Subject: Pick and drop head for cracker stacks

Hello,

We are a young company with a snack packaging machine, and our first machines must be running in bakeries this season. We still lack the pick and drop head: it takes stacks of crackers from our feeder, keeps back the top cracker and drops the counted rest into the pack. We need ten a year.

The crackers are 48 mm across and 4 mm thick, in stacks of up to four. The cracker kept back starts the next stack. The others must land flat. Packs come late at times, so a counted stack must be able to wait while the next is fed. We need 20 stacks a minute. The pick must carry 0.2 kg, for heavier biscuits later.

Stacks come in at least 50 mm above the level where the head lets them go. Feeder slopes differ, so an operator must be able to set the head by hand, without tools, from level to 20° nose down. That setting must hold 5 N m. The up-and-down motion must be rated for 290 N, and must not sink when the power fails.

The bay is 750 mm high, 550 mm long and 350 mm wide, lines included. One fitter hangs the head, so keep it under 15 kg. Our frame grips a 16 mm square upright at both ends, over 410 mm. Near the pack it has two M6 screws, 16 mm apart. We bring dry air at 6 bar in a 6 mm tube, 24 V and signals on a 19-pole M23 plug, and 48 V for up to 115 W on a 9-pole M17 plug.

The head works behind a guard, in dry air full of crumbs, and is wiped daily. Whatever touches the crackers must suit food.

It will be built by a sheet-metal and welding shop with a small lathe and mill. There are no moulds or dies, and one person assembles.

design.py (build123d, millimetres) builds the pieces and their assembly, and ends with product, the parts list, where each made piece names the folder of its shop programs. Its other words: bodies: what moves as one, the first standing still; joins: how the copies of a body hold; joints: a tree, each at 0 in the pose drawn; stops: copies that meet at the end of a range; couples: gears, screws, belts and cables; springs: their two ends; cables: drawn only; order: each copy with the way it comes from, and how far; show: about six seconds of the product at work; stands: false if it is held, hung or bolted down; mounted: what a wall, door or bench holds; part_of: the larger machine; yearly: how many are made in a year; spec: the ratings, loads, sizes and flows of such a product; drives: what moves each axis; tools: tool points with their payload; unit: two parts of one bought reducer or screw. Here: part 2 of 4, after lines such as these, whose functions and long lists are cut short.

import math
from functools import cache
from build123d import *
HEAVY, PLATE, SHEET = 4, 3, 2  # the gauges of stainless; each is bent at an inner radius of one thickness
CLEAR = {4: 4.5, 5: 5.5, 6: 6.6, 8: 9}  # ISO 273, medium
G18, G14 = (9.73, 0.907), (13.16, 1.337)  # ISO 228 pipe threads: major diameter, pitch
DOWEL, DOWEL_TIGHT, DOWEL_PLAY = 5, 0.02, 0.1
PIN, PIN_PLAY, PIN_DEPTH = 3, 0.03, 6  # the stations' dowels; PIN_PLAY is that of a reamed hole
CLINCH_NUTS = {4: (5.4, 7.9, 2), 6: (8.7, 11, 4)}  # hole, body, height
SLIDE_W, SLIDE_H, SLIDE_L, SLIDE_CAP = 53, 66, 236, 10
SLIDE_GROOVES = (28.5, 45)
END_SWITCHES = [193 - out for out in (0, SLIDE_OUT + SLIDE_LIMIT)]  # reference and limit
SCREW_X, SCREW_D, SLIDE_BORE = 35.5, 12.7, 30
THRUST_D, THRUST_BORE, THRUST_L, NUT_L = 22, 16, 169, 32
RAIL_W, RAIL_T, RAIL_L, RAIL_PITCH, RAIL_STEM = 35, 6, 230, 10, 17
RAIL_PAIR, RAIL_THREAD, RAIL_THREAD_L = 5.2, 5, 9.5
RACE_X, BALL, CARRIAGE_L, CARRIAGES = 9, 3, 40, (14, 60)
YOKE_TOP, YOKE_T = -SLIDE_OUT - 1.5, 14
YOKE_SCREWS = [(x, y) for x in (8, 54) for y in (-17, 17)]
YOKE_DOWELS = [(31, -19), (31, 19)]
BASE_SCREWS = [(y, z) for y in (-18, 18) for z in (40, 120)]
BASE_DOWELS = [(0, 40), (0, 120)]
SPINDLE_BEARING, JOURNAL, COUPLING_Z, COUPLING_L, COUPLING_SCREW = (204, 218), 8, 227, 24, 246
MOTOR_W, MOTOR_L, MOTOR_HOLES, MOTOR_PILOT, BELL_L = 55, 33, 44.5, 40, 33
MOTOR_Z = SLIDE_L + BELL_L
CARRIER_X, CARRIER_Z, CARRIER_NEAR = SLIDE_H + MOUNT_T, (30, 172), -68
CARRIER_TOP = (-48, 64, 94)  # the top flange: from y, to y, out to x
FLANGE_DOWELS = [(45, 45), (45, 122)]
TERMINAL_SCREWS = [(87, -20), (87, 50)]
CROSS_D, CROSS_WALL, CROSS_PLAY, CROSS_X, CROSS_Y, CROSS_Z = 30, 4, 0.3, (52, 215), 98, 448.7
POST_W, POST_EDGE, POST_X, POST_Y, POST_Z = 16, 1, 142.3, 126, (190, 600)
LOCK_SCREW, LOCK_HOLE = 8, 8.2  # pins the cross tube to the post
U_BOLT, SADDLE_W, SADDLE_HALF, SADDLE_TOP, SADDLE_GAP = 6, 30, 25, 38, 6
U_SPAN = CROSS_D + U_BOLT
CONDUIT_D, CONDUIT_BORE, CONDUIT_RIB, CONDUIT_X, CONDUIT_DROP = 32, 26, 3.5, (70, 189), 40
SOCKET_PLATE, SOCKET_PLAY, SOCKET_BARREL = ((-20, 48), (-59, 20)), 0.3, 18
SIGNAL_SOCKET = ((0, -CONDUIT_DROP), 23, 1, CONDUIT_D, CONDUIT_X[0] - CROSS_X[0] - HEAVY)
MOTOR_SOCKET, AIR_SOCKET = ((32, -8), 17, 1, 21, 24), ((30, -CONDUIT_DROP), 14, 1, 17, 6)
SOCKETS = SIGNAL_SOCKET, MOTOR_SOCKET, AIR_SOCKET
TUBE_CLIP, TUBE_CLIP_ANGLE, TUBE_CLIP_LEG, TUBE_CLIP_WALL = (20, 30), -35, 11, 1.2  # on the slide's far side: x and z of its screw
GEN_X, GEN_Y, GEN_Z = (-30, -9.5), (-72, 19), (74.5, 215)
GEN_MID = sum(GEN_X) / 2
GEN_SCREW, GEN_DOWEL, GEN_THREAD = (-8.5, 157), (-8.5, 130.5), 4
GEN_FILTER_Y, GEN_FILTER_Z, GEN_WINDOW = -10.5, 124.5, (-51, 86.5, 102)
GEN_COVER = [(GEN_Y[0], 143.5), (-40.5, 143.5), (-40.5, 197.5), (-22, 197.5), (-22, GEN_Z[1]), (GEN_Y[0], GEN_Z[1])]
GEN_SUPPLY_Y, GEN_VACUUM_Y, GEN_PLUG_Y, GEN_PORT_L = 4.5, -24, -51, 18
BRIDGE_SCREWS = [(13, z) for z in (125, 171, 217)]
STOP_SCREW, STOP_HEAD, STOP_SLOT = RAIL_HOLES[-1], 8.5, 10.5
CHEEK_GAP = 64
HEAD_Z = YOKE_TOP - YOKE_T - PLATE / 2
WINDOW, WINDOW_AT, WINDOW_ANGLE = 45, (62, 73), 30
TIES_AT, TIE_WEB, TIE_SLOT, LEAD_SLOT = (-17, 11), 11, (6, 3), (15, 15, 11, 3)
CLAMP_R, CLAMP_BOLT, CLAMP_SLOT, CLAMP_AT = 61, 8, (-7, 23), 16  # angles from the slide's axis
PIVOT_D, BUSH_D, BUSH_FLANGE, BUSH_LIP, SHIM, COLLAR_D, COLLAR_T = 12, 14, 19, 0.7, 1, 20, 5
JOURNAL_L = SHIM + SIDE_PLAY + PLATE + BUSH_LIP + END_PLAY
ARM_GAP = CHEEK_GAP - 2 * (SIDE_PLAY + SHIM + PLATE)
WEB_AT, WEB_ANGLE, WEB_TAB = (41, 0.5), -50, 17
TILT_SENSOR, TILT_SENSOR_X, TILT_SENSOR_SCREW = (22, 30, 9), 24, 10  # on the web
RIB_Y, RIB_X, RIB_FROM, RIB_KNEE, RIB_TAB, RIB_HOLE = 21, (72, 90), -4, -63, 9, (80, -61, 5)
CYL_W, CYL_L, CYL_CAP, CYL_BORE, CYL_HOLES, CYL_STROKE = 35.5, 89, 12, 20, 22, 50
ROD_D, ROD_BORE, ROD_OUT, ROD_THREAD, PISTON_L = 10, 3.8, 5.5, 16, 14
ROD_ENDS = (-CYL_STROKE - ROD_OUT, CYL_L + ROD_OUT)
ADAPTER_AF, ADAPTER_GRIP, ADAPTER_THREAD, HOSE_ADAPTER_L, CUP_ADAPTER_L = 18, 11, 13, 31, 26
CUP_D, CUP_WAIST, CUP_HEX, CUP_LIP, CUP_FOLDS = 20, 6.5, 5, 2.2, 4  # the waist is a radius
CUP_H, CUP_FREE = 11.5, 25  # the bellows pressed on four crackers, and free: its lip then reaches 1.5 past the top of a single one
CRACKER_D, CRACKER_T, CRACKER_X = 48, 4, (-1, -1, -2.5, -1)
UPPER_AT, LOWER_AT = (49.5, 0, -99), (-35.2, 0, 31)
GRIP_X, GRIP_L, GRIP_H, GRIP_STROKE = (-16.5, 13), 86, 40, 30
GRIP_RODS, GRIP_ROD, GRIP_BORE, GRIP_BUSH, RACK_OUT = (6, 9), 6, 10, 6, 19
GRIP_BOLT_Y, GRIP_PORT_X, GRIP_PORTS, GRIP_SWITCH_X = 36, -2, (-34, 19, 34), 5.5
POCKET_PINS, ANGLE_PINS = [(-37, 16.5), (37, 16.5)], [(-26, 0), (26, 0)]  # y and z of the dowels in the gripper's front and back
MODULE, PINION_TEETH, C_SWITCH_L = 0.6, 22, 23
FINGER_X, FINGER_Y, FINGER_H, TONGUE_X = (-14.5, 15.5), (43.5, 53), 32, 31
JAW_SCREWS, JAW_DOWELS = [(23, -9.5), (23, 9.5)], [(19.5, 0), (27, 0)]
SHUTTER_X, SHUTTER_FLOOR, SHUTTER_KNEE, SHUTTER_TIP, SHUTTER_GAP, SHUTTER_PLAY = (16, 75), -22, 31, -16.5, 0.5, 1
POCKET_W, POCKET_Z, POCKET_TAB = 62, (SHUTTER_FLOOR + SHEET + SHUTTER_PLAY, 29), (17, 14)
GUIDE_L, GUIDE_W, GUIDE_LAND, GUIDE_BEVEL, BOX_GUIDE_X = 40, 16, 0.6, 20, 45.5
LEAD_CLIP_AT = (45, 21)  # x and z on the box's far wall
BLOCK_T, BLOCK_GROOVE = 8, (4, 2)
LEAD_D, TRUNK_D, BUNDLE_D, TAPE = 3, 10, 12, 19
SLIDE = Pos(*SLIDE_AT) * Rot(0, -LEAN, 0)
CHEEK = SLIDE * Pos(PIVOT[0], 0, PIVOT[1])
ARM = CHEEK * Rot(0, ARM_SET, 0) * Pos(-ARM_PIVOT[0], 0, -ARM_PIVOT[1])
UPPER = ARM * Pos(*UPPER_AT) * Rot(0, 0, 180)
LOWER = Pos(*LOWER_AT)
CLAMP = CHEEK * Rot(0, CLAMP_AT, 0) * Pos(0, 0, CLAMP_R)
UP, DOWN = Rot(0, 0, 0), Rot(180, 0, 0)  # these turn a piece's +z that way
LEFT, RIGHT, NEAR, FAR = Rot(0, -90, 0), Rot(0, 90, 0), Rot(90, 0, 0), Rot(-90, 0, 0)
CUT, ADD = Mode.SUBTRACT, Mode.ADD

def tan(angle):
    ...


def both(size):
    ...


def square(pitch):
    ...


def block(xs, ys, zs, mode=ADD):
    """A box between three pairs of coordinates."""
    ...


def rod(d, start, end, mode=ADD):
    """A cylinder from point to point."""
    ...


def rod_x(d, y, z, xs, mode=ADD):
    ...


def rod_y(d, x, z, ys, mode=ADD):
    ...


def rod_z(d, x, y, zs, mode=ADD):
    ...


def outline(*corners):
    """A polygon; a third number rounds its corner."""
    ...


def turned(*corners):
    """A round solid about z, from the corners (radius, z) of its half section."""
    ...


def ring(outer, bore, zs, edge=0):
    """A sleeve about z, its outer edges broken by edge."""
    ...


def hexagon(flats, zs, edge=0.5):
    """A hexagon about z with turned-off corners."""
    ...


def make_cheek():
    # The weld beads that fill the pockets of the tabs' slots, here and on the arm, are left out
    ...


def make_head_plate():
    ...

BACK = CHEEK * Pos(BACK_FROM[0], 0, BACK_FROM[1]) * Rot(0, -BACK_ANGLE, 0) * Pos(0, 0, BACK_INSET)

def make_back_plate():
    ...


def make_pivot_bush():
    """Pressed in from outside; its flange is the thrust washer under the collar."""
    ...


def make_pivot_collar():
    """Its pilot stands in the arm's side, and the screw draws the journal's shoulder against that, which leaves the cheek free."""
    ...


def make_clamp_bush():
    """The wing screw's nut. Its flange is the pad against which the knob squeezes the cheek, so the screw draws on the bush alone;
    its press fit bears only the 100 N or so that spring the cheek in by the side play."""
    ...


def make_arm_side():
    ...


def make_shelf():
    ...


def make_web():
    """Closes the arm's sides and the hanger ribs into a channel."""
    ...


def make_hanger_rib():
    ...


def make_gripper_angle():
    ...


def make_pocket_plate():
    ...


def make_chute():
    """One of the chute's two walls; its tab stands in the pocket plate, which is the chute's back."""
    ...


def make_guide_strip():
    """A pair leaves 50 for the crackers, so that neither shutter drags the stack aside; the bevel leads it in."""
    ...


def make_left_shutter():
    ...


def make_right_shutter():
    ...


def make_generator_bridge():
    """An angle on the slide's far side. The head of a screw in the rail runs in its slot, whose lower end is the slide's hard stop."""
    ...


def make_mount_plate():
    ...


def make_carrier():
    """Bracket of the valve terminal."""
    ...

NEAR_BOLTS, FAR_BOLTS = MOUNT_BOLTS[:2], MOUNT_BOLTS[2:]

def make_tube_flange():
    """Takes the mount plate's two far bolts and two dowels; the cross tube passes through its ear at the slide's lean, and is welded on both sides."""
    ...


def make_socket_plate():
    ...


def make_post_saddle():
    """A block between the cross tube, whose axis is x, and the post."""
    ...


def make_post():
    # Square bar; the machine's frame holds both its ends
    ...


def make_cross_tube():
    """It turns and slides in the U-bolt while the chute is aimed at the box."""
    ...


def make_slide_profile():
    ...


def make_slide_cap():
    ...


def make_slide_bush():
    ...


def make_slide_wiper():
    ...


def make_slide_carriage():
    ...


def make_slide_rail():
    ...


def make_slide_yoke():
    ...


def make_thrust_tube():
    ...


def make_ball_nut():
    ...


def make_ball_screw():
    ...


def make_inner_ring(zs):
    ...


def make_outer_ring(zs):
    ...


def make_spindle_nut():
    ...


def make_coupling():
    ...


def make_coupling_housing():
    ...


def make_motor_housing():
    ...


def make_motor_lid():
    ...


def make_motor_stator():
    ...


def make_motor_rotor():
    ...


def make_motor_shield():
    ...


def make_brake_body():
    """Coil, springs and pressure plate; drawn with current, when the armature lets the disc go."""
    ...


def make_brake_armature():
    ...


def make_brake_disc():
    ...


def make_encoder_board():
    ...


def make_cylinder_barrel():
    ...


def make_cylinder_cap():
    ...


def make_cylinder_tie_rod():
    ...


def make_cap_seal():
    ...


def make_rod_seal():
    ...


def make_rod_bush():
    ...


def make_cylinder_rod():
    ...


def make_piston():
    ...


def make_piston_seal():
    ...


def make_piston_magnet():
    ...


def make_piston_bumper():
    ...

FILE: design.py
def make_gripper_body():
    (x, z), ends = GRIP_RODS, both(GRIP_L / 2)
    with BuildPart() as body:
        block(GRIP_X, ends, both(GRIP_H / 2))
        chamfer(body.edges().filter_by(Axis.Y), 0.8)
        for xs in ((-4, 2.5), (4.5, 11.5)):
            block((xs[0] + 1, xs[1] + 1), ends, (GRIP_H / 2 - 1, GRIP_H / 2 + 2.5))
        rod_y(4.2, GRIP_SWITCH_X - 1, GRIP_H / 2 - 1, ends, CUT)  # C-slot for a switch
        block((GRIP_SWITCH_X - 2, GRIP_SWITCH_X), ends, (GRIP_H / 2 - 1, GRIP_H), CUT)
        for side in both(1):
            rod_y(GRIP_BORE, x, side * z, ends, CUT)
            rod_y(GRIP_ROD + 0.06, -x, side * z, ends, CUT)
            rod_y(5, -12, side * 16.3, ends, CUT)
            rod_x(CLEAR[4], side * GRIP_BOLT_Y, 0, GRIP_X, CUT)
            block((GRIP_X[0], GRIP_X[0] + 0.3), (side * (GRIP_L / 2 - 10), side * (GRIP_L / 2 - 10.5)), both(GRIP_H), CUT)  # seam of the end cap
        for face, inward, pins in ((GRIP_X[1], -PIN_DEPTH, POCKET_PINS), (GRIP_X[0], PIN_DEPTH, ANGLE_PINS)):
            for pin in pins:
                rod_x(PIN, *pin, (face, face + inward), CUT)
        rod_x(MODULE * (PINION_TEETH + 2) + 0.6, 0, 0, (-x - 3.1, -x + 3.1), CUT)
        rod_x(3.05, 0, 0, (-x - 7, -x + 6), CUT)
        for y in GRIP_PORTS:  # M5 ports; the galleries that cross over to the second piston are left out
            rod_z(5, GRIP_PORT_X, y, (-GRIP_H / 2, 4.8 - GRIP_H / 2), CUT)
        rod_y(2, GRIP_PORT_X, -15.2, GRIP_PORTS[:2], CUT)
        for y in GRIP_PORTS[::2]:
            rod(2, (GRIP_PORT_X, y, -16), (x, y, -z), CUT)
    return body.part


def make_gripper_finger():
    (x, z), ys = GRIP_RODS, (-FINGER_Y[1], -FINGER_Y[0])
    with BuildPart() as finger:
        block(FINGER_X, ys, both(FINGER_H / 2))
        chamfer(finger.edges().filter_by(Axis.Y).group_by(Axis.X)[0], 1.5)
        block((FINGER_X[1], TONGUE_X), (ys[0] + SHEET, ys[1]), both(FINGER_H / 2))
        block((FINGER_X[0], FINGER_X[0] + 0.6), ys, both(0.4), CUT)  # centre line
        rod_y(5, 0, 0, ys, CUT)
        for side in both(1):
            rod_y(8.5, side * x, side * z, ys, CUT)  # lets the other finger's rods pass
            rod_y(4, side * x, -side * z, ys, CUT)
            rod_y(7.6, side * x, -side * z, (ys[0], ys[0] + 4.5), CUT)
        for hole in JAW_SCREWS:
            rod_y(4, *hole, ys, CUT)
        for hole in JAW_DOWELS:
            rod_y(PIN, *hole, (ys[0], ys[0] + SHEET + PIN_DEPTH), CUT)
    return finger.part


def make_gripper_rack():
    x, z = -GRIP_RODS[0], GRIP_RODS[1]
    line, step = MODULE * PINION_TEETH / 2, math.pi * MODULE
    with BuildPart() as rack:
        rod_y(GRIP_ROD, x, z, (-FINGER_Y[0], FINGER_Y[1] + RACK_OUT))
        chamfer(rack.edges().filter_by(GeomType.CIRCLE).sort_by(Axis.Y)[-1], 0.6)
        rod_y(4, x, z, (-FINGER_Y[0], 7 - FINGER_Y[0]), CUT)
        with BuildSketch(Plane.YZ.offset(x)):
            with Locations(*[(k * step, line) for k in range(-3, 20)]):
                Trapezoid(step / 2 + 0.1 + 2.5 * MODULE * tan(20), 2.5 * MODULE, 70, mode=ADD)
        extrude(amount=GRIP_ROD, both=True, mode=CUT)
    return rack.part


def make_gripper_piston():
    x, z, head = GRIP_RODS[0], -GRIP_RODS[1], 2
    with BuildPart() as piston:
        rod_y(GRIP_ROD, x, z, (-FINGER_Y[0], head))
        rod_y(GRIP_BORE - 0.1, x, z, (head, head + 12))
        rod_y(4, x, z, (-FINGER_Y[0], 7 - FINGER_Y[0]), CUT)
        with Locations(Location((x, head, z)) * FAR):
            add(ring(GRIP_BORE, 7, (2, 4)), mode=CUT)
            add(ring(GRIP_BORE, 7, (6, 10)), mode=CUT)
    return piston.part


def make_gripper_seal():
    return ring(GRIP_BORE - 0.02, 7, (4, 6), 0.5)


def make_gripper_magnet():
    return ring(GRIP_BORE - 0.4, 7, (8, 12))


def make_gripper_bush():
    return ring(GRIP_BORE, GRIP_ROD + 0.06, (0, GRIP_BUSH))


def make_gripper_plug():
    return ring(GRIP_BORE, 0, (0, GRIP_BUSH))


def make_gripper_pinion():
    r, half = MODULE * PINION_TEETH / 2, math.pi * MODULE / 4 - 0.05
    flank = [(half + 0.12, r - 1.4 * MODULE), (half, r), (half - 0.3, r + MODULE)]
    with BuildPart() as pinion:
        with BuildSketch(Plane.YZ):
            Circle(r - 1.25 * MODULE)
            with PolarLocations(0, PINION_TEETH):
                add(outline(*flank, *[(-y, z) for y, z in flank[::-1]]))
        extrude(amount=3, both=True)
        rod_x(3, 0, 0, (-6.9, 5.9))
    return pinion.part


# Bought: vacuum generator with valves


def generator_slab(*corners, inset=0):
    with BuildPart(mode=Mode.PRIVATE) as slab:
        extrude(Plane.YZ.offset(GEN_X[0] + inset) * outline(*corners), GEN_X[1] - GEN_X[0] - 2 * inset)
    return slab.part


def scoop(y, deep, shallow):
    """The tapering flute in a side wall that lets a driver reach a screw."""
    for x, way in zip(GEN_X, (1, -1)):
        rod(5, (x + 0.2 * way, y, deep), (x - 2.4 * way, y, shallow), CUT)
        rod_z(2.6, x + 1.5 * way, y, (deep + math.copysign(1, deep - shallow), deep - math.copysign(2, deep - shallow)))  # the screw's head


def make_generator_body():
    (front, back), (low, high), y = GEN_Y, GEN_Z, GEN_SUPPLY_Y
    with BuildPart() as body:
        add(generator_slab((back, low), (back, high), *GEN_COVER[-2::-1], (front, GEN_FILTER_Z), (GEN_FILTER_Y, GEN_FILTER_Z), (GEN_FILTER_Y, low)))
        chamfer(body.edges().filter_by(Axis.Z).group_by(Axis.Y)[0], 1)
        with Locations((GEN_MID, y, 0)):
            add(hexagon(17.5, (high, high + GEN_PORT_L), 0.8))
        for x in GEN_X:
            block((x - 0.5, x + 0.5), (-22, back), (177, 178), CUT)  # seam of the port block
            block((x - 0.5, x + 0.5), (6, 7.2), (177, high), CUT)
            rod_x(7, -20.5, 188, (x - 0.4, x + 0.4), CUT)
            for hole in ((-36, 194), (-37, 145.5)):
                rod_x(3, *hole, (x - 3, x + 3), CUT)
        scoop(-6, 181, 200)
        rod_x(CLEAR[GEN_THREAD], *GEN_SCREW, GEN_X, CUT)
        rod_x(DOWEL + 0.2, *GEN_DOWEL, GEN_X, CUT)
        rod_y(9, GEN_MID + 3, 136, (front, front + 8), CUT)  # seat of the blow-off throttle
        rod_z(G14[0], GEN_MID, y, (high + GEN_PORT_L - 10, high + GEN_PORT_L), CUT)
        rod_z(5, GEN_MID, y, (low, high + GEN_PORT_L), CUT)
        rod_z(10, GEN_MID, y, (low, 150), CUT)  # seat of the nozzle
        rod_y(4, GEN_MID, 121, (GEN_FILTER_Y, y), CUT)
        for z in (166, 184):
            rod_y(2, GEN_MID, z, (-40.5, y), CUT)  # pilot air
    return body.part


def make_generator_nozzle():
    with BuildPart() as nozzle:
        add(turned((3, GEN_Z[0]), (5, GEN_Z[0]), (5, 150), (2.5, 150), (2.5, 130), (0.5, 125), (0.5, 123), (3.5, 125), (3.5, 118), (1.1, 116), (1.1, 108)))
        rod_y(4, 0, 121, (-5, 0), CUT)
    return nozzle.part


def make_generator_silencer():
    with BuildPart() as silencer:
        add(turned((0, -17.5), (7, -17.5), (8, -16.5), (8, -7), (9.5, -7), (9.5, 0), (4, 0), (4, -14), (0, -14)))
        with PolarLocations(6, 4, 45):
            with Locations((0, 0, -12)):
                Box(6, 1.2, 7, mode=CUT)
    return silencer.part


def make_generator_filter_housing():
    front, low, (y, z0, z1) = GEN_Y[0], GEN_Z[0], GEN_WINDOW
    with BuildPart() as housing:
        add(generator_slab((front, low), (GEN_FILTER_Y, low), (GEN_FILTER_Y, GEN_FILTER_Z), (front, GEN_FILTER_Z), (front, z1), (y, z1, 2), (y, z0, 2), (front, z0)))
        chamfer(housing.edges().filter_by(Axis.Z).group_by(Axis.Y)[0], 1)
        with Locations((GEN_MID, GEN_VACUUM_Y, 0)):
            add(hexagon(17.5, (low - GEN_PORT_L, low), 0.8))
        scoop(-38.5, 120, 97)
        block((GEN_MID - 3.2, GEN_MID - 2.8), (front, front + 0.4), (low, z0), CUT)  # seam over the catch
        block((GEN_X[0] + 1.5, GEN_X[1] - 1.5), (front, front + 6), (low, low + 6), CUT)
        rod_z(G14[0], GEN_MID, GEN_VACUUM_Y, (low - GEN_PORT_L, low - GEN_PORT_L + 10), CUT)
        rod_z(6, GEN_MID, GEN_VACUUM_Y, (low - GEN_PORT_L, 96), CUT)
        rod_y(5, GEN_MID, 94, (y, GEN_VACUUM_Y), CUT)
        rod_z(5, GEN_MID, front + 10, (z1, 122), CUT)
        rod_y(4, GEN_MID, 121, (front + 10, GEN_FILTER_Y), CUT)
    return housing.part


def make_generator_window():
    front, (y, z0, z1) = GEN_Y[0], GEN_WINDOW
    with BuildPart() as window:
        add(generator_slab((front + 0.5, z0), (y, z0, 2), (y, z1, 2), (front + 0.5, z1), inset=0.5))
        fillet(window.edges().filter_by(Axis.Z).group_by(Axis.Y)[0], 4)
        rod_z(16, GEN_MID, front + 10, (z0, z1), CUT)
        rod_y(5, GEN_MID, 94, (front + 10, y), CUT)
    return window.part


def make_generator_filter():
    return ring(11, 7, GEN_WINDOW[1:])


def make_generator_catch():
    with BuildPart() as catch:
        block((GEN_X[0] + 1.5, GEN_X[1] - 1.5), (GEN_Y[0] - 1, GEN_Y[0] + 6), (GEN_Z[0], GEN_Z[0] + 6))
        block((GEN_MID - 4, GEN_MID + 4), (GEN_Y[0] - 1, GEN_Y[0]), (GEN_Z[0] + 4.5, GEN_Z[0] + 6), CUT)
    return catch.part


def make_generator_cover():
    front, high = GEN_Y[0], GEN_Z[1]
    with BuildPart() as cover:
        add(generator_slab(*GEN_COVER))
        chamfer(cover.edges().filter_by(Axis.Z).group_by(Axis.Y)[0], 2)
        block((GEN_X[0] + 2, GEN_X[1] - 2), (front + 2, GEN_COVER[1][0]), (GEN_COVER[0][1] + 2, high - 2), CUT)
        with BuildSketch(Plane.XY.offset(high)):
            with Locations((GEN_MID, GEN_PLUG_Y)):
                RectangleRounded(16, 17, 2)
        extrude(amount=9)
        rod_z(12, GEN_MID, GEN_PLUG_Y, (high + 9, high + 16))  # M12 socket
        rod_y(9, GEN_MID + 1, 161, (front, front + 0.8), CUT)
        rod_y(4.5, GEN_MID + 1, 161, (front, front + 2), CUT)
        for x, z in GEN_LAMPS:
            rod_y(2.5, x, z, (front, front + 2), CUT)
    return cover.part


GEN_LAMPS = [(GEN_MID - 5, 205), (GEN_MID + 5, 205), (GEN_MID + 1, 177)]


def make_generator_board():
    front = GEN_Y[0]
    with BuildPart() as board:
        block((GEN_X[0] + 2, GEN_X[1] - 2), (front + 5, front + 6.6), (GEN_COVER[0][1] + 2, GEN_Z[1] - 2))
        block((GEN_MID - 4, GEN_MID + 4), (front + 6.6, front + 11), (148, 156))  # pressure sensor
        block((GEN_MID - 3.5, GEN_MID + 3.5), (front + 6.6, front + 8), (196, 203))  # controller
        for x, z in GEN_LAMPS:
            rod_y(2.5, x, z, (front, front + 5))
    return board.part


def make_generator_button():
    return ring(4.5, 0, (-5, 0.5), 0.4)


def make_generator_valve():
    with BuildPart() as valve:
        block(both(5), (-8, 0), both(7))
        rod_y(9, 0, 0, (-22, -8))
    return valve.part


def make_generator_throttle():
    with BuildPart() as throttle:
        add(ring(9, 0, (-8, 0), 0.4))
        Box(10, 1.4, 3, rotation=(0, 0, -55), mode=CUT)
    return throttle.part


PLUG_H = 45


def make_generator_plug():
    with BuildPart() as plug:
        add(turned((0, 8), (6.5, 8), (6.5, 10), (7.25, 12), (7.25, PLUG_H), (0, PLUG_H)))
        with Locations((0, 0, PLUG_H)):
            Sphere(7.25)
        rod_y(11, 0, PLUG_H, (0, 12))
        rod_y(5.2, 0, PLUG_H, (6, 12), CUT)
    return plug.part


def make_generator_plug_nut():
    return turned((6, 0), (7.5, 0), (7.5, 2.5), (6.6, 3), (6.6, 5), (7.5, 5.5), (7.5, 8), (0, 8), (0, 7), (6, 7))


# Bought: valve terminal with three 5/2 valves and a module of inputs and outputs

TERMINAL_Z, VALVE_TOP, VALVE_BACK, HOOD = CARRIER_Z[1] + 10, 226, 105, (84, 14, 266)
PORTS_X, VALVE_W, FEED_Y, TUBE_GRIP = (81, 97), 16, 31, 15
VALVES = {FEED_Y + k * VALVE_W: tube for k, tube in ((1, 4), (2, 6), (3, 4))}  # each valve's y and tube
AIR_PORTS = [*[(x, FEED_Y, tube) for x, tube in zip(PORTS_X, (8, 6))], *[(x, y, tube) for y, tube in VALVES.items() for x in PORTS_X]]
IO_Y, IO_BACK, IO_TOP = (max(VALVES) + VALVE_W / 2, 103), 131, 239
IO_SOCKETS = [(x, z) for z in (229, 210, 191) for x in (83, 102, 121)]
INPUTS, GENERATOR_IO = IO_SOCKETS[:2] + IO_SOCKETS[3:8], IO_SOCKETS[2]
M8_PLUG, M12_PLUG = (8, 6.5, 10, 26, LEAD_D), (12, 8.5, 15, 34, 5)  # IEC 61076-2: thread, its length, grip, length outside, cable
IO_PLUGS = [*[(at, M8_PLUG) for at in INPUTS], (GENERATOR_IO, M12_PLUG)]


def make_terminal_base():
    zs = CARRIER_Z[1], TERMINAL_Z
    with BuildPart() as base:
        block((CARRIER_X, CARRIER_TOP[2]), (CARRIER_TOP[0], IO_Y[1]), zs)
        block((CARRIER_X, VALVE_BACK), (FEED_Y - VALVE_W / 2, IO_Y[1]), zs)
        for hole in TERMINAL_SCREWS:
            rod_z(4, *hole, (CARRIER_Z[1], TERMINAL_Z - 1), CUT)
    return base.part


def make_terminal_valves():
    z, xs, feed = TERMINAL_Z, (CARRIER_X + 1, CARRIER_TOP[2]), FEED_Y - VALVE_W / 2
    with BuildPart() as valves:
        block(xs, (-40, feed), (z, z + 17))
        block(xs, (-30, -16), (z + 17, z + 30))
        block(xs, (-15, feed), (z + 17, VALVE_TOP))
        block(xs, (HOOD[1] - 8, HOOD[1] + 8), (VALVE_TOP, HOOD[2]))  # hood of the multi-pin plug
        chamfer(valves.edges().filter_by(Axis.Y).group_by(Axis.Z)[-1], 5)
        rod_z(TRUNK_D + 0.2, *HOOD[:2], (HOOD[2] - 12, HOOD[2]), CUT)
        block((xs[0], VALVE_BACK), (feed, IO_Y[0]), (z, VALVE_TOP))
        for y in VALVES:
            block((xs[0], VALVE_BACK), (y - VALVE_W / 2 - 0.3, y - VALVE_W / 2 + 0.3), (z + 17, VALVE_TOP), CUT)
        for x, y, tube in AIR_PORTS:  # push-in cartridges
            rod_z(tube + 0.2, x, y, (VALVE_TOP - TUBE_GRIP, VALVE_TOP), CUT)
            add(Pos(x, y, VALVE_TOP) * ring_seat(tube), mode=CUT)
        rod_x(11, FEED_Y, z + 9, (VALVE_BACK, VALVE_BACK + 10))  # silencer
        rod_x(13, min(VALVES), z + 9, (VALVE_BACK, VALVE_BACK + 16))  # knob of the first valve's regulator
        block((xs[0], xs[0] + 2), (-23, -16), (z + 9, z + 17), CUT)
        block((xs[0], xs[0] + 1), (-33, -31), (z, z + 17), CUT)
        block((xs[0], IO_BACK), IO_Y, (z, IO_TOP))
        for at, (d, reach, *_) in IO_PLUGS:
            rod_y(d, *at, (IO_Y[1] - reach - 1, IO_Y[1]), CUT)
    return valves.part


def make_lead_plug(d, reach, grip, length, lead):
    """Moulded on its lead; the keyed insert lies inside the thread."""
    r = grip / 2
    return turned(*shank(d, reach), (r, 0), (r, 0.3 * length), (r - 0.6, 0.3 * length), (r - 0.6, 0.7 * length), (lead / 2 + 1.2, length), (lead / 2, length), (lead / 2, length - 6), (0, length - 6))


# Bought: fittings, cup, switches


def ring_seat(tube):
    """The room that a release ring's barbed sleeve takes in the mouth of its fitting."""
    r = tube / 2 + 0.9
    return turned((0, -3), (r, -3), (r + 0.3, -2), (r, -2), (r, 0.8), (0, 0.8))


def make_release_ring(tube):
    with BuildPart() as release:
        add(ring_seat(tube))
        add(ring(1.4 * tube + 2.4, 0, (0.8, 2.7), 0.4))
        rod_z(tube + 0.2, 0, 0, both(3), CUT)
    return release.part


def make_straight_fitting(tube, flats, height, stud):
    # Its coated R1/4 stud seals in a G1/4 port, and stands so far out of it; the taper is left out
    with BuildPart() as fitting:
        add(ring(G14[0], 0, (-7, stud), 0.6))
        add(hexagon(flats, (stud, stud + 8), 1.2))
        add(ring(flats - 0.2, 0, (stud + 8, height - 7)))
        add(ring(tube + 6, 0, (height - 7, height)))
        rod_z(6, 0, 0, (-7, height), CUT)
        rod_z(tube, 0, 0, (height - 16, height), CUT)
        add(Pos(0, 0, height) * ring_seat(tube), mode=CUT)
    return fitting.part


REDUCER_H = 26


def make_reducer():
    with BuildPart() as reducer:
        add(turned((3.5, -18.7), (6, -18.7), (6, 7), (7, 7), (7, 10), (8.75, 13), (8.75, REDUCER_H), (5.1, REDUCER_H), (5.1, 11), (3.5, 11)))
        add(Pos(0, 0, REDUCER_H) * ring_seat(10), mode=CUT)
    return reducer.part


def swivel(bore, foot):
    """The barbed spigot on which an elbow is snapped."""
    r, h = bore / 2 + 0.7, bore / 2
    return turned((0, foot), (r, foot), (r, foot + h / 2), (r + 0.3, foot + h / 2), (r, foot + h), (0, foot + h))


def make_elbow_stud(thread, flats, length, height, bore):
    with BuildPart() as stud:
        add(ring(thread, 0, (-length, height / 3), 0.5))
        add(hexagon(flats, (0, height) if thread < 6 else (height / 4, height)))
        add(swivel(bore, height))
        rod_z(bore, 0, 0, (-length, height + bore / 2), CUT)
    return stud.part


def make_elbow_body(tube, d, foot, axis, reach, bore):
    with BuildPart() as body:
        rod_z(d - 2, 0, 0, (foot, axis))
        with Locations((0, 0, axis)):
            Sphere(d / 2 - 0.8)
        rod_x(d - 2, 0, axis, (0, reach))
        rod_x(d, 0, axis, (reach / 3, reach))
        rod_z(bore, 0, 0, (foot, axis + bore / 3), CUT)
        rod_x(bore - 0.4, 0, axis, (0, reach), CUT)
        rod_x(tube + 0.2, 0, axis, (reach / 3 + 1, reach), CUT)
        add(swivel(bore, foot), mode=CUT)
        add(Pos(reach, 0, axis) * RIGHT * ring_seat(tube), mode=CUT)
    return body.part


HOSE_ELBOW, SMALL_ELBOW = (10, 18, 9, 20.5, 23, 6), (4, 8, 3, 7, 14, 2.4)  # tube, body, foot, axis, reach, bore
THROTTLE_AXIS, THROTTLE_REACH = 9.5, 20


def make_flow_control(tube):
    with BuildPart() as valve:
        add(turned((0, -4), (2, -4), (2.5, -3.5), (2.5, 0), (4.6, 0), (4.6, 15), (0, 15)))
        add(hexagon(8, (15, 20.5)))
        rod_z(3.5, 0, 0, (20.5, 25))
        rod_x(6.5, 0, THROTTLE_AXIS, (0, 8))
        rod_x(tube + 4, 0, THROTTLE_AXIS, (7, THROTTLE_REACH))
        rod_z(2.4, 0, 0, (-4, THROTTLE_AXIS + 1), CUT)
        rod_x(2, 0, THROTTLE_AXIS, (0, 9), CUT)
        rod_x(tube + 0.2, 0, THROTTLE_AXIS, (9, THROTTLE_REACH), CUT)
        add(Pos(THROTTLE_REACH, 0, THROTTLE_AXIS) * RIGHT * ring_seat(tube), mode=CUT)
    return valve.part


def make_flow_knob():
    return turned((1.75, 22.5), (2.8, 22.5), (3.4, 23.5), (3.4, 28), (2.4, 29.2), (0, 29.2), (0, 25), (1.75, 25))


def make_cup_fitting():
    with BuildPart() as fitting:
        add(ring(G18[0], 0, (0, 7), 0.5))
        add(hexagon(17, (-CUP_HEX, 0)))
        rod_z(7, 0, 0, (-CUP_HEX - 3, 0))
        rod_z(3.5, 0, 0, both(10), CUT)
    return fitting.part


def make_cup():
    # Long silicone bellows, as it sits pressed on the stack
    neck, height = 2.5, CUP_H - CUP_LIP
    step = (height - neck) / CUP_FOLDS
    folds = [(5, 0), (5, neck), *[(r, neck + (k + share) * step) for k in range(CUP_FOLDS) for r, share in ((9.5, 0.35), (9.5, 0.65), (CUP_WAIST, 1))]]
    return turned(*[(r, -z) for r, z in folds], *[(r - 1.5, -z) for r, z in folds[::-1]])


def make_cup_lip():
    """The bellows' moving end, from its sealing edge upward."""
    return turned((CUP_D / 2 - 1.5, 0), (CUP_D / 2, 0), (CUP_WAIST, CUP_LIP), (CUP_WAIST - 1.5, CUP_LIP))


def make_cracker():
    return turned((0, 0), (CRACKER_D / 2, 0, 1.6), (CRACKER_D / 2, CRACKER_T, 2.2), (0, CRACKER_T))


def make_t_switch():
    """Lies in a T-slot whose mouth is at x = 0; its lead leaves at z = 0."""
    with BuildPart() as switch:
        block((-4.7, -0.2), both(2.5), (0, 29))
        block((-4.7, -2.5), both(3.15), (0, 29))
        rod_x(2.6, 0, 24, (-1.2, 0), CUT)
    return switch.part


def make_c_switch():
    with BuildPart() as switch:
        rod_y(4.2, 0, 0, (0, C_SWITCH_L))
        block(both(0.9), (0, C_SWITCH_L), (0, 3.4))
    return switch.part


def make_tilt_sensor():
    """Its lead leaves toward -x."""
    length, width, height = TILT_SENSOR
    with BuildPart() as sensor:
        with BuildSketch():
            RectangleRounded(length, width, 3)
            with Locations(*[(0, y) for y in both(TILT_SENSOR_SCREW)]):
                Circle(CLEAR[4] / 2, mode=CUT)
        extrude(amount=height)
        rod_x(LEAD_D + 0.2, 0, height / 2, (-length / 2, 5 - length / 2), CUT)
    return sensor.part


# Bought: fasteners, ties, conduit

CAP_HEADS = {4: (7, 3), 5: (8.5, 4), 8: (13, 6)}  # ISO 4762: head, key
BUTTON_HEADS = {4: (7.6, 2.2, 2.5), 6: (10.5, 3.3, 4)}  # ISO 7380: head, height, key
NUTS = {4: (7, 3.2), 6: (10, 5.2), 8: (13, 6.8)}  # ISO 4032: flats, height


def shank(d, length):
    return [(0, -length), (d / 2 - 0.5, -length), (d / 2, 0.5 - length), (d / 2, 0)]


def socket(key, top, depth):
    with BuildSketch(Plane.XY.offset(top), mode=Mode.PRIVATE) as sketch:
        RegularPolygon(key / 2, 6, major_radius=False)
    extrude(Plane.XY.offset(top) * sketch.sketch_local, -depth, mode=CUT)


@cache
def make_cap_screw(d, length):
    head, key = CAP_HEADS[d]
    with BuildPart() as screw:
        add(turned(*shank(d, length), (head / 2, 0), (head / 2, 0.9 * d), (head / 2 - 0.1 * d, d), (0, d)))
        socket(key, d, 0.55 * d)
    return screw.part


@cache
def make_button_screw(d, length):
    head, height, key = BUTTON_HEADS[d]
    with BuildPart() as screw:
        add(turned(*shank(d, length), (head / 2, 0), (head / 2, 0.55 * height, 0.4 * height), (0.62 * key, height), (0, height)))
        socket(key, height, 0.6 * height)
    return screw.part


def make_hexagon_bolt(d, length):
    with BuildPart() as bolt:
        add(turned(*shank(d, length), (0, 0)))
        add(hexagon(NUTS[d][0], (0, 5.3), 0.8))
    return bolt.part


@cache
def make_nut(d):
    flats, height = NUTS[d]
    with BuildPart() as nut:
        add(hexagon(flats, (0, height), 0.1 * d))
        rod_z(d, 0, 0, (0, height), CUT)
    return nut.part


@cache
def make_lock_nut(d):
    """ISO 10511, with a nylon insert."""
    flats, height = NUTS[d]
    with BuildPart() as nut:
        add(make_nut(d))
        add(turned((d / 2, height), (0.47 * flats, height), (0.4 * flats, height + 1.8), (d / 2, height + 1.8)))
    return nut.part


@cache
def make_clinch_nut(d):
    """Of the hardened grade that clinches in stainless sheet."""
    hole, body, height = CLINCH_NUTS[d]
    return turned((d / 2, -0.9), (hole / 2, -0.9), (hole / 2, 0), (body / 2, 0), (body / 2, height), (d / 2, height))


def make_dowel(d, length):
    return ring(d, 0, (0, length), 0.1 * d)


def make_set_screw(d, length):
    with BuildPart() as screw:
        add(turned(*shank(d, length), (0, 0)))
        socket(d / 2, 0, 2)
    return screw.part


KNOB_H, KNOB_SCREW = 19, 16


def make_wing_stud():
    with BuildPart() as stud:
        add(ring(CLAMP_BOLT, 0, (-KNOB_SCREW, KNOB_H), 0.8))
        add(hexagon(10, (4, 11)))  # the knob is moulded round it
    return stud.part


def make_wing_knob():
    with BuildPart() as knob:
        with BuildSketch(Plane.XZ):
            add(outline((-7, 3), (7, 3), (19.5, 10, 4), (19.5, KNOB_H + 2, 5), (9, KNOB_H + 2, 3), (6, KNOB_H - 2), (-6, KNOB_H - 2), (-9, KNOB_H + 2, 3), (-19.5, KNOB_H + 2, 5), (-19.5, 10, 4)))
        extrude(amount=3, both=True)
        fillet(knob.edges().filter_by(Plane.XZ), 1.2)
        add(turned((0, 0), (9, 0), (7.5, KNOB_H - 1, 1), (0, KNOB_H - 1)))
        rod_z(CLAMP_BOLT, 0, 0, (0, 2 * KNOB_H), CUT)
        add(make_wing_stud(), mode=CUT)
    return knob.part


def make_u_bolt(leg):
    with BuildPart() as bolt:
        with BuildLine(Plane.YZ):
            Line((leg, U_SPAN / 2), (0, U_SPAN / 2))
            CenterArc((0, 0), U_SPAN / 2, 90, 180)
            Line((0, -U_SPAN / 2), (leg, -U_SPAN / 2))
        with BuildSketch(Plane.XZ.offset(-leg)):
            with Locations((0, U_SPAN / 2)):
                Circle(U_BOLT / 2)
        sweep()
    return bolt.part


def make_conduit():
    ribs = round((CONDUIT_X[1] - CONDUIT_X[0]) / CONDUIT_RIB)
    r, root = CONDUIT_D / 2, CONDUIT_BORE / 2 + 1
    wave = [(radius, (k + share) * CONDUIT_RIB) for k in range(ribs) for radius, share in ((root, 0), (r, 0.25), (r, 0.7))]
    return turned((CONDUIT_BORE / 2, 0), *wave, (root, ribs * CONDUIT_RIB), (CONDUIT_BORE / 2, ribs * CONDUIT_RIB))


def tie(loop, width, head):
    """A cable tie drawn round the face loop, with its head at the place head, which looks outward along x."""
    with BuildPart(mode=Mode.PRIVATE) as part:
        with BuildSketch():
            add(loop)
            offset(amount=1)
            add(loop, mode=CUT)
        extrude(amount=width / 2, both=True)
        with Locations(head):
            block((0.5, 4.5), both(2.6), both(width / 2 + 0.9))
    return part.part


def make_cylinder_tie():
    with BuildPart() as part:
        add(tie(outline(*[(x, y, 2.5) for x, y in [square(CYL_W)[k] for k in (0, 1, 3, 2)]]), 4.6, Location((CYL_W / 2, 12))))
        block((CYL_W / 2 + 4, CYL_W / 2 + 34), (11.5, 12.5), both(2.3))  # its tail
    return part.part


def make_window_tie():
    """Round the web under the cheek's window and the tube that lies on it."""
    half = TIE_WEB / 2
    return tie(outline((-half, -PLATE), (half, -PLATE), (half, 6.2, 3), (-half, 6.2, 3)), 3.6, Location((-half, 2), 180))


def make_conduit_tie():
    with BuildSketch() as loop:
        Circle(CROSS_D / 2)
        with Locations((0, -CONDUIT_DROP)):
            Circle(CONDUIT_D / 2)
        add(outline((-CROSS_D / 2, 0), (CROSS_D / 2, 0), (CONDUIT_D / 2, -CONDUIT_DROP), (-CONDUIT_D / 2, -CONDUIT_DROP)))
    return tie(loop.sketch, 4.8, Location((0, CROSS_D / 2), 90))


def panel_socket(d, shell, length, line):
    """The threaded barrel passes through the plate along -z and takes the machine's keyed plug; the line is wired into the shell behind."""
    with BuildPart(mode=Mode.PRIVATE) as part:
        add(ring(d, 0, (-SOCKET_BARREL, 1), 0.5))
        add(ring(shell, 0, (0, length), 0.8))
        add(ring(d - 3, d - 6, (-SOCKET_BARREL, 8 - SOCKET_BARREL)), mode=CUT)
        block((d / 2 - 4.5, d / 2 - 2), both(1), (-SOCKET_BARREL, 8 - SOCKET_BARREL), CUT)  # keyway
        rod_z(line + 0.2, 0, 0, (length - 10, length), CUT)
    return part.part

def make_conduit_plug():
    _, d, _, shell, length = SIGNAL_SOCKET
    with BuildPart() as plug:
        add(panel_socket(d, shell, length, TRUNK_D))
        add(ring(CONDUIT_BORE, CONDUIT_BORE - 2, (length, length + 10)))
    return plug.part


def make_motor_socket():
    _, d, _, shell, length = MOTOR_SOCKET
    return panel_socket(d, shell, length, 8)


def make_air_bulkhead():
    _, d, _, flats, length = AIR_SOCKET
    with BuildPart() as union:
        add(ring(d, 0, (-SOCKET_BARREL - 6, 1), 0.5))
        add(hexagon(flats, (0, length)))
        rod_z(4, 0, 0, (-SOCKET_BARREL - 6, length), CUT)
        for place in AIR_MOUTHS:
            add(place * ring(6.2, 0, (-TUBE_GRIP + 1, 0)), mode=CUT)
            add(place * ring_seat(6), mode=CUT)
    return union.part


AIR_MOUTHS = Pos(0, 0, AIR_SOCKET[4]), Pos(0, 0, -SOCKET_BARREL - 6) * DOWN


def make_panel_nut(d):
    with BuildPart() as nut:
        add(hexagon(d + 4, (0, 4)))
        rod_z(d, 0, 0, (0, 4), CUT)
    return nut.part


def make_tube_clip():
    """P-clip: the screw stands at the origin, and the tube runs along x."""
    wall, r = TUBE_CLIP_WALL, 3 + TUBE_CLIP_WALL
    with BuildPart() as clip:
        block(both(5), (-TUBE_CLIP_LEG, 5), (0, 2 * wall))
        rod_x(2 * r, -TUBE_CLIP_LEG, r, both(5))
        rod_x(6, -TUBE_CLIP_LEG, r, both(5), CUT)
        rod_z(CLEAR[4], 0, 0, (0, 2 * wall), CUT)
    return clip.part


def make_lead_clip():
    """Sticks on z = 0; the lead runs along x."""
    with BuildPart() as clip:
        block(both(7), both(6), (0, 1.5))
        block(both(4), both(3), (1.5, 3 + LEAD_D))
        rod_x(LEAD_D, 0, 1.5 + LEAD_D / 2 + 0.2, both(4), CUT)
        block(both(4), both(1), (3, 3 + LEAD_D), CUT)
    return clip.part


def make_post_tie():
    """Round the post and the lower station's lines, which lie on its right."""
    half = POST_W / 2
    return tie(outline((-half, -half, POST_EDGE), (half, -half, POST_EDGE), (half + 4, 2 - half, 2), (half + 4, half - 2, 2), (half, half, POST_EDGE), (-half, half, POST_EDGE)), 3.6, Location((0, half), 90))


def make_round_tie(d):
    return tie(Circle(d / 2).face(), 3.6, Location((0, -d / 2), -90))


def make_tape_flag(reach):
    """Red tape folded round a lead, whose axis is z."""
    half = TAPE / 2
    with BuildPart() as flag:
        rod_z(LEAD_D + 0.8, 0, 0, both(half))
        with BuildSketch(Plane.XZ):
            add(outline((0, -half), (reach, 1 - half, 1), (reach - 1, half - 2, 1), (0, half)))
        extrude(amount=0.25, both=True)
        rod_z(LEAD_D, 0, 0, both(TAPE), CUT)
    return flag.part


# Places

SPINDLE = SLIDE * Pos(SCREW_X, 0, 0)
MOTOR = SPINDLE * Pos(0, 0, MOTOR_Z)
YOKE = SLIDE * Pos(0, 0, YOKE_TOP)
CAPS = [ARM, ARM * Pos(0, 0, CYL_L) * Rot(0, 180, 0)]
PISTON = ARM * Pos(0, 0, CYL_CAP + 0.5)
HOSE_END = ARM * Pos(0, 0, ROD_ENDS[1] + ROD_THREAD - ADAPTER_GRIP)
CUP_END = ARM * Pos(0, 0, ROD_ENDS[0] - ROD_THREAD + ADAPTER_GRIP)
ROD_FITTING, ROD_FITTING_H = HOSE_END * Pos(0, 0, HOSE_ADAPTER_L), 28
REDUCER = ROD_FITTING * Pos(0, 0, ROD_FITTING_H + 2.7)
CUP = CUP_END * Pos(0, 0, -CUP_ADAPTER_L)
STACK_Z = UPPER_AT[2] + SHUTTER_FLOOR + SHEET
LIP = CUP * Pos(0, 0, -CUP_HEX - CUP_H)
WEB = ARM * Pos(WEB_AT[0], 0, WEB_AT[1]) * Rot(0, -WEB_ANGLE, 0)
SENSOR = WEB * Pos(TILT_SENSOR_X, 0, PLATE / 2)
STATIONS = [UPPER, LOWER]
CHUTE = UPPER * Pos(GRIP_X[1] + BLOCK_T + SHEET, 0, 0)
WALLS = [way * Pos(0, 0, SHEET - POCKET_W / 2) for way in (FAR, NEAR)]  # the inner faces of a pocket's walls, at -y and +y
GUIDES = [
    *[CHUTE * Pos(0, 0, POCKET_Z[0] + GUIDE_W / 2) * wall for wall in WALLS],
    *[LOWER * Pos(BOX_GUIDE_X, 0, POCKET_Z[0]) * LEFT * wall for wall in WALLS],
]
LEAD_CLIP = LOWER * Pos(LEAD_CLIP_AT[0], POCKET_W / 2, LEAD_CLIP_AT[1]) * FAR
CLIP = SLIDE * Pos(TUBE_CLIP[0], SLIDE_W / 2, TUBE_CLIP[1]) * Rot(0, -TUBE_CLIP_ANGLE, 0) * FAR * Rot(0, 0, 180)
IO = [SLIDE * Pos(x, IO_Y[1], z) * FAR for (x, z), _ in IO_PLUGS]
JAWS = [station * turn for station in STATIONS for turn in (UP, DOWN)]  # upper far, upper near, lower near, lower far
GRIP_BORES = [jaw * Pos(GRIP_RODS[0], 0, -GRIP_RODS[1]) * FAR for jaw in JAWS]
SUPPLY, SUPPLY_H = SLIDE * Pos(GEN_MID, GEN_SUPPLY_Y, GEN_Z[1] + GEN_PORT_L), 20
SUCTION = SLIDE * Pos(GEN_MID, GEN_VACUUM_Y, GEN_Z[0] - GEN_PORT_L) * Rot(0, 0, -70) * DOWN
PLUG = SLIDE * Pos(GEN_MID, GEN_PLUG_Y, GEN_Z[1] + 9)
THROTTLES = [UPPER * Pos(GRIP_PORT_X, y, -GRIP_H / 2) * Rot(0, 180, 0) for y in GRIP_PORTS[::2]]
LIFT_THROTTLE = ARM * Pos(0, CYL_W / 2, CYL_CAP / 2) * FAR * Rot(0, 0, -115)  # in the cylinder's lower port, on its far side
LIFT_MOUTH = LIFT_THROTTLE * Pos(THROTTLE_REACH, 0, THROTTLE_AXIS) * RIGHT
ELBOWS = [  # on the cylinder's far side and under the lower gripper
    ARM * Pos(0, CYL_W / 2, CYL_L - CYL_CAP / 2) * FAR * Rot(0, 0, -105),
    *[LOWER * Pos(GRIP_PORT_X, y, -GRIP_H / 2) * Rot(0, 0, turn) * DOWN for y, turn in zip(GRIP_PORTS[1:], (55, 90))],
]
PIVOTS, CLAMPS = ([place * way for way in (NEAR, FAR)] for place in (CHEEK, CLAMP))
KNOBS = [clamp * Pos(0, 0, CHEEK_GAP / 2 + PLATE) * Rot(0, 0, 90.5) for clamp in CLAMPS]
CROSS = Pos(0, CROSS_Y, CROSS_Z)
POST_CLAMP, POST_BACK = CROSS * Pos(POST_X, 0, 0), POST_Y + POST_W / 2 - CROSS_Y
U_LEG = POST_BACK + 11
U_NUTS = [POST_CLAMP * Pos(0, POST_BACK, z) * FAR for z in both(U_SPAN / 2)]
TIE_LINE = CHEEK * Pos(WINDOW_AT[0], -CHEEK_GAP / 2 - PLATE, WINDOW_AT[1]) * Rot(0, -WINDOW_ANGLE, 0) * Pos(0, 0, -(WINDOW + TIE_WEB) / 2)
T_SWITCHES = [
    ARM * Rot(0, 0, 270) * Pos(CYL_W / 2, 0, 48),
    ARM * Rot(0, 0, 180) * Pos(CYL_W / 2, 0, 42) * Rot(180, 0, 0),
    *[SLIDE * Pos(SLIDE_GROOVES[0], SLIDE_W / 2, z) * Rot(0, 0, 90) * DOWN for z in END_SWITCHES],
]
C_SWITCHES = [station * Pos(GRIP_SWITCH_X - 1, GRIP_L / 2 - C_SWITCH_L - 3, GRIP_H / 2 - 1) for station in STATIONS]
CONDUIT = CROSS * Pos(CONDUIT_X[0], 0, -CONDUIT_DROP) * RIGHT
PANEL = [CROSS * Pos(CROSS_X[0] + HEAVY, *at) * RIGHT for at, *_ in SOCKETS]
POST_TIE = Pos(POST_X, POST_Y, POST_Z[0] + 10)
# Ties and tape flags on the lines: each lies at a point, along a direction
BUNDLE_TIES = [((23, 22, 468.7), (-4, -1.5, -9)), ((-15, 16, 381.7), (-2, -1, -9))]
TRUNK_TIE = (120, 72, 474.7), (9, 2, -1)
TAPE_FLAGS = [((7, -26, 329.7), (8, -2, -5), (-3, 0, -5)), ((36, -66, 190.7), (6, 4, -8), (-8, 3, -4)), ((-13, 16, 408.7), (-2.5, -0.5, -9), (-9, -2, 3)), ((15, 16, 450.7), (-4, 0, -9), (4, -9, 0))]


def threaded(at, way, aside=None):
    return Plane(origin=at, z_dir=way, x_dir=aside and Vector(way).cross(Vector(aside)).cross(Vector(way))).location


def mouth(elbow, sizes):
    return elbow * Pos(sizes[4], 0, sizes[3]) * RIGHT


if __name__ == "__main__":
    cheek, arm_side, rib, bush, collar = make_cheek(), make_arm_side(), make_hanger_rib(), make_pivot_bush(), make_pivot_collar()
    pocket_plate, left_shutter, right_shutter, clamp_bush = make_pocket_plate(), make_left_shutter(), make_right_shutter(), make_clamp_bush()
    gripper_body, finger, rack, gripper_piston, pinion = make_gripper_body(), make_gripper_finger(), make_gripper_rack(), make_gripper_piston(), make_gripper_pinion()
    carriage, cylinder_cap, clinch_nut, cracker, flow_control = make_slide_carriage(), make_cylinder_cap(), make_clinch_nut(6), make_cracker(), make_flow_control(6)
    chute, guide_strip = make_chute(), make_guide_strip()
    small_stud, small_elbow = make_elbow_stud(5, 8, 4, SMALL_ELBOW[2], 2.4), make_elbow_body(*SMALL_ELBOW)
    assembly = Compound(children=[
        Pos(POST_X, POST_Y, 0) * make_post(),  # Post-1
        CROSS * make_cross_tube(),  # Cross tube-1
        POST_CLAMP * make_post_saddle(),  # Post saddle-1
        SLIDE * Pos(CARRIER_X + PLATE, 0, 0) * make_tube_flange(),  # Tube flange-1
        *[SLIDE * Pos(SLIDE_H + 1, y, z) * RIGHT * make_dowel(DOWEL, 16) for y, z in FLANGE_DOWELS],  # Flange dowel
        CROSS * Pos(CROSS_X[0], 0, 0) * make_socket_plate(),  # Socket plate-1
        POST_CLAMP * Pos(0, POST_BACK, 0) * FAR * make_cap_screw(LOCK_SCREW, 25),  # Lock screw-1
        POST_CLAMP * make_u_bolt(U_LEG),  # U-bolt-1
        *[place * ring(12, 6.4, (0, 1.6)) for place in U_NUTS],  # U-bolt washer
        *[place * Pos(0, 0, 1.6) * make_lock_nut(6) for place in U_NUTS],  # U-bolt nut
        CONDUIT * make_conduit(),  # Conduit-1
        PANEL[0] * make_conduit_plug(),  # Conduit plug-1
        PANEL[1] * make_motor_socket(),  # Motor socket-1
        PANEL[2] * make_air_bulkhead(),  # Air bulkhead-1
        *[PANEL[2] * place * make_release_ring(6) for place in AIR_MOUTHS],  # Air bulkhead ring
        PANEL[0] * Pos(0, 0, -HEAVY) * DOWN * make_panel_nut(SIGNAL_SOCKET[1]),  # Conduit plug nut-1
        PANEL[1] * Pos(0, 0, -HEAVY) * DOWN * make_panel_nut(MOTOR_SOCKET[1]),  # Motor socket nut-1
        PANEL[2] * Pos(0, 0, -HEAVY) * DOWN * make_panel_nut(AIR_SOCKET[1]),  # Air bulkhead nut-1
        CROSS * Pos(CONDUIT_X[1] - 7, 0, 0) * Plane.YZ.location * make_conduit_tie(),  # Conduit tie-1
        POST_TIE * make_post_tie(),  # Post tie-1
        SLIDE * make_carrier(),  # Carrier-1
        SLIDE * make_terminal_base(),  # Terminal base-1
        SLIDE * make_terminal_valves(),  # Terminal valves-1
        *[SLIDE * Pos(x, y, VALVE_TOP) * make_release_ring(8) for x, y, tube in AIR_PORTS if tube == 8],  # Large terminal ring
        *[SLIDE * Pos(x, y, VALVE_TOP) * make_release_ring(6) for x, y, tube in AIR_PORTS if tube == 6],  # Middle terminal ring
        *[SLIDE * Pos(x, y, VALVE_TOP) * make_release_ring(4) for x, y, tube in AIR_PORTS if tube == 4],  # Small terminal ring
        *[place * make_lead_plug(*M8_PLUG) for place in IO[:-1]],  # Switch plug
        IO[-1] * make_lead_plug(*M12_PLUG),  # Terminal plug-1
        *[SLIDE * Pos(x, y, CARRIER_Z[1] - PLATE) * DOWN * make_cap_screw(4, 10) for x, y in TERMINAL_SCREWS],  # Terminal screw
        SLIDE * Pos(SLIDE_H, 0, 0) * make_mount_plate(),  # Mount plate-1
        *[SLIDE * Pos(SLIDE_H, y, z) * LEFT * Rot(0, 0, 15) * make_hexagon_bolt(8, 16) for y, z in NEAR_BOLTS],  # Mount bolt
        *[SLIDE * Pos(SLIDE_H, y, z) * LEFT * Rot(0, 0, 15) * make_hexagon_bolt(8, 20) for y, z in FAR_BOLTS],  # Flange bolt
        *[SLIDE * Pos(CARRIER_X + PLATE, y, z) * RIGHT * make_nut(8) for y, z in NEAR_BOLTS],  # Mount nut
        *[SLIDE * Pos(CARRIER_X, y, z) * RIGHT * make_cap_screw(5, 16) for y, z in BASE_SCREWS],  # Base screw
        *[SLIDE * Pos(SLIDE_H - 5, y, z) * RIGHT * make_dowel(DOWEL, 10) for y, z in BASE_DOWELS],  # Base dowel

        SLIDE * make_slide_profile(),  # Slide profile-1
        SLIDE * make_slide_cap(),  # Slide cap-1
        SPINDLE * make_slide_bush(),  # Slide bush-1
        SPINDLE * make_slide_wiper(),  # Slide wiper-1
        *[SLIDE * Pos(0, 0, z) * carriage for z in CARRIAGES],  # Slide carriage
        YOKE * make_slide_rail(),  # Slide rail-1
        YOKE * Pos(-RAIL_T / 2, *STOP_SCREW) * LEFT * make_cap_screw(RAIL_THREAD, 8),  # Stop screw-1
        CLIP * make_tube_clip(),  # Tube clip-1
        CLIP * Pos(0, 0, 2 * TUBE_CLIP_WALL) * make_button_screw(4, 10),  # Tube clip screw-1
        YOKE * make_slide_yoke(),  # Slide yoke-1
        YOKE * Pos(SCREW_X, 0, 0) * make_thrust_tube(),  # Thrust tube-1
        YOKE * Pos(SCREW_X, 0, THRUST_L) * make_ball_nut(),  # Ball nut-1
        SPINDLE * make_ball_screw(),  # Ball screw-1
        SPINDLE * make_inner_ring(SPINDLE_BEARING),  # Screw bearing inner ring-1
        SPINDLE * make_outer_ring(SPINDLE_BEARING),  # Screw bearing outer ring-1
        SPINDLE * Pos(0, 0, SPINDLE_BEARING[1]) * make_spindle_nut(),  # Screw lock nut-1
        SPINDLE * Pos(0, 0, COUPLING_Z) * make_coupling(),  # Coupling-1
        SPINDLE * Pos(0, 11.5, COUPLING_SCREW) * FAR * make_set_screw(4, 8),  # Coupling screw-1
        SPINDLE * Pos(0, 0, SLIDE_L) * make_coupling_housing(),  # Coupling housing-1
        MOTOR * make_motor_housing(),  # Motor housing-1
        MOTOR * make_motor_lid(),  # Motor lid-1
        MOTOR * make_motor_shield(),  # Motor shield-1
        MOTOR * make_motor_stator(),  # Motor stator-1
        MOTOR * make_motor_rotor(),  # Motor rotor-1
        MOTOR * make_encoder_board(),  # Encoder board-1
        MOTOR * make_brake_body(),  # Brake body-1
        MOTOR * make_brake_armature(),  # Brake armature-1
        MOTOR * make_brake_disc(),  # Brake disc-1
        *[MOTOR * Pos(0, 0, z) * make_inner_ring((0, 7)) for z in (-1.5, 21)],  # Motor bearing inner ring
        *[MOTOR * Pos(0, 0, z) * make_outer_ring((0, 7)) for z in (-1.5, 21)],  # Motor bearing outer ring
        *[MOTOR * Pos(x, y, MOTOR_L - 5) * make_cap_screw(4, 35) for x, y in square(MOTOR_HOLES)],  # Motor screw

        SLIDE * make_generator_bridge(),  # Generator bridge-1
        *[SLIDE * Pos(x, SLIDE_W / 2 + HEAVY, z) * FAR * make_button_screw(4, 12) for x, z in BRIDGE_SCREWS],  # Bridge screw
        SLIDE * Pos(GEN_X[1] + HEAVY, *GEN_DOWEL) * LEFT * make_dowel(DOWEL, 10),  # Generator dowel-1
        SLIDE * Pos(GEN_X[0], *GEN_SCREW) * LEFT * make_cap_screw(GEN_THREAD, 25),  # Generator screw-1
        SLIDE * make_generator_body(),  # Generator body-1
        SLIDE * make_generator_cover(),  # Generator cover-1
        SLIDE * make_generator_board(),  # Generator board-1
        SLIDE * make_generator_filter_housing(),  # Generator filter housing-1
        SLIDE * make_generator_window(),  # Generator window-1
        SLIDE * make_generator_catch(),  # Generator catch-1
        SLIDE * Pos(GEN_MID, GEN_Y[0] + 10, 0) * make_generator_filter(),  # Generator filter-1
        SLIDE * Pos(GEN_MID, GEN_SUPPLY_Y, 0) * make_generator_nozzle(),  # Generator nozzle-1
        SLIDE * Pos(GEN_MID, GEN_SUPPLY_Y, GEN_Z[0]) * make_generator_silencer(),  # Generator silencer-1
        SLIDE * Pos(GEN_MID + 1, GEN_Y[0], 161) * NEAR * make_generator_button(),  # Generator button-1
        SLIDE * Pos(GEN_MID + 3, GEN_Y[0], 136) * NEAR * make_generator_throttle(),  # Generator throttle-1
        *[SLIDE * Pos(GEN_MID, GEN_COVER[1][0], z) * make_generator_valve() for z in (166, 184)],  # Generator valve
        PLUG * make_generator_plug(),  # Generator plug-1
        PLUG * make_generator_plug_nut(),  # Generator plug nut-1
        SUPPLY * make_straight_fitting(8, 17, SUPPLY_H, 2),  # Supply fitting-1
        SUPPLY * Pos(0, 0, SUPPLY_H) * make_release_ring(8),  # Supply fitting ring-1
        SUCTION * make_elbow_stud(G14[0], 17, 7, HOSE_ELBOW[2], 6),  # Hose elbow stud-1
        SUCTION * make_elbow_body(*HOSE_ELBOW),  # Hose elbow-1
        mouth(SUCTION, HOSE_ELBOW) * make_release_ring(10),  # Hose elbow ring-1

        *[CHEEK * Pos(0, y, 0) * cheek for y in both((CHEEK_GAP + PLATE) / 2)],  # Cheek
        SLIDE * Pos(0, 0, HEAD_Z) * make_head_plate(),  # Head plate-1
        BACK * make_back_plate(),  # Back plate-1
        *[SLIDE * Pos(x, y, HEAD_Z - PLATE / 2) * DOWN * make_cap_screw(5, 12) for x, y in YOKE_SCREWS],  # Yoke screw
        *[SLIDE * Pos(x, y, HEAD_Z - PLATE / 2) * make_dowel(DOWEL, 10) for x, y in YOKE_DOWELS],  # Yoke dowel
        *[pivot * Pos(0, 0, CHEEK_GAP / 2 + PLATE) * DOWN * bush for pivot in PIVOTS],  # Pivot bush
        *[TIE_LINE * Pos(x, 0, 0) * Location(Plane(origin=(0, 0, 0), x_dir=(0, 0, -1), z_dir=(-1, 0, 0))) * make_window_tie() for x in TIES_AT],  # Window tie

        *[ARM * Pos(0, y, 0) * arm_side for y in both((ARM_GAP + PLATE) / 2)],  # Arm side
        ARM * make_shelf(),  # Shelf-1
        WEB * make_web(),  # Web-1
        SENSOR * make_tilt_sensor(),  # Tilt sensor-1
        *[SENSOR * Pos(0, y, TILT_SENSOR[2]) * make_button_screw(4, 12) for y in both(TILT_SENSOR_SCREW)],  # Tilt sensor screw
        *[ARM * Pos(0, y, 0) * rib for y in both(RIB_Y)],  # Hanger rib
        UPPER * make_gripper_angle(),  # Gripper angle-1
        *[UPPER * Pos(GRIP_X[0] - PLATE, y, 0) * LEFT * make_clinch_nut(4) for y in both(GRIP_BOLT_Y)],  # Angle nut
        *[pivot * Pos(0, 0, ARM_GAP / 2) * DOWN * clinch_nut for pivot in PIVOTS],  # Pivot nut
        *[pivot * Pos(0, 0, ARM_GAP / 2 + PLATE + JOURNAL_L) * collar for pivot in PIVOTS],  # Pivot collar
        *[pivot * Pos(0, 0, ARM_GAP / 2 + PLATE + JOURNAL_L + COLLAR_T) * make_button_screw(6, 20) for pivot in PIVOTS],  # Pivot screw
        *[clamp * Pos(0, 0, ARM_GAP / 2 + PLATE) * clamp_bush for clamp in CLAMPS],  # Clamp bush
        *[knob * make_wing_stud() for knob in KNOBS],  # Wing screw
        *[knob * make_wing_knob() for knob in KNOBS],  # Wing knob

        ARM * make_cylinder_barrel(),  # Cylinder barrel-1
        *[cap * cylinder_cap for cap in CAPS],  # Cylinder cap
        *[cap * make_cap_seal() for cap in CAPS],  # Cap seal
        *[cap * make_rod_seal() for cap in CAPS],  # Rod seal
        *[cap * make_rod_bush() for cap in CAPS],  # Rod bush
        *[ARM * Pos(x, y, 0) * make_cylinder_tie_rod() for x, y in square(CYL_HOLES)],  # Tie rod
        ARM * make_cylinder_rod(),  # Hollow rod-1
        PISTON * make_piston(),  # Piston-1
        PISTON * make_piston_seal(),  # Piston seal-1
        PISTON * make_piston_magnet(),  # Piston magnet-1
        *[PISTON * Pos(0, 0, z) * make_piston_bumper() for z in (-0.5, PISTON_L)],  # Piston bumper
        *[ARM * Pos(x, y, -PLATE) * DOWN * make_cap_screw(5, 12) for x, y in square(CYL_HOLES)],  # Cylinder screw
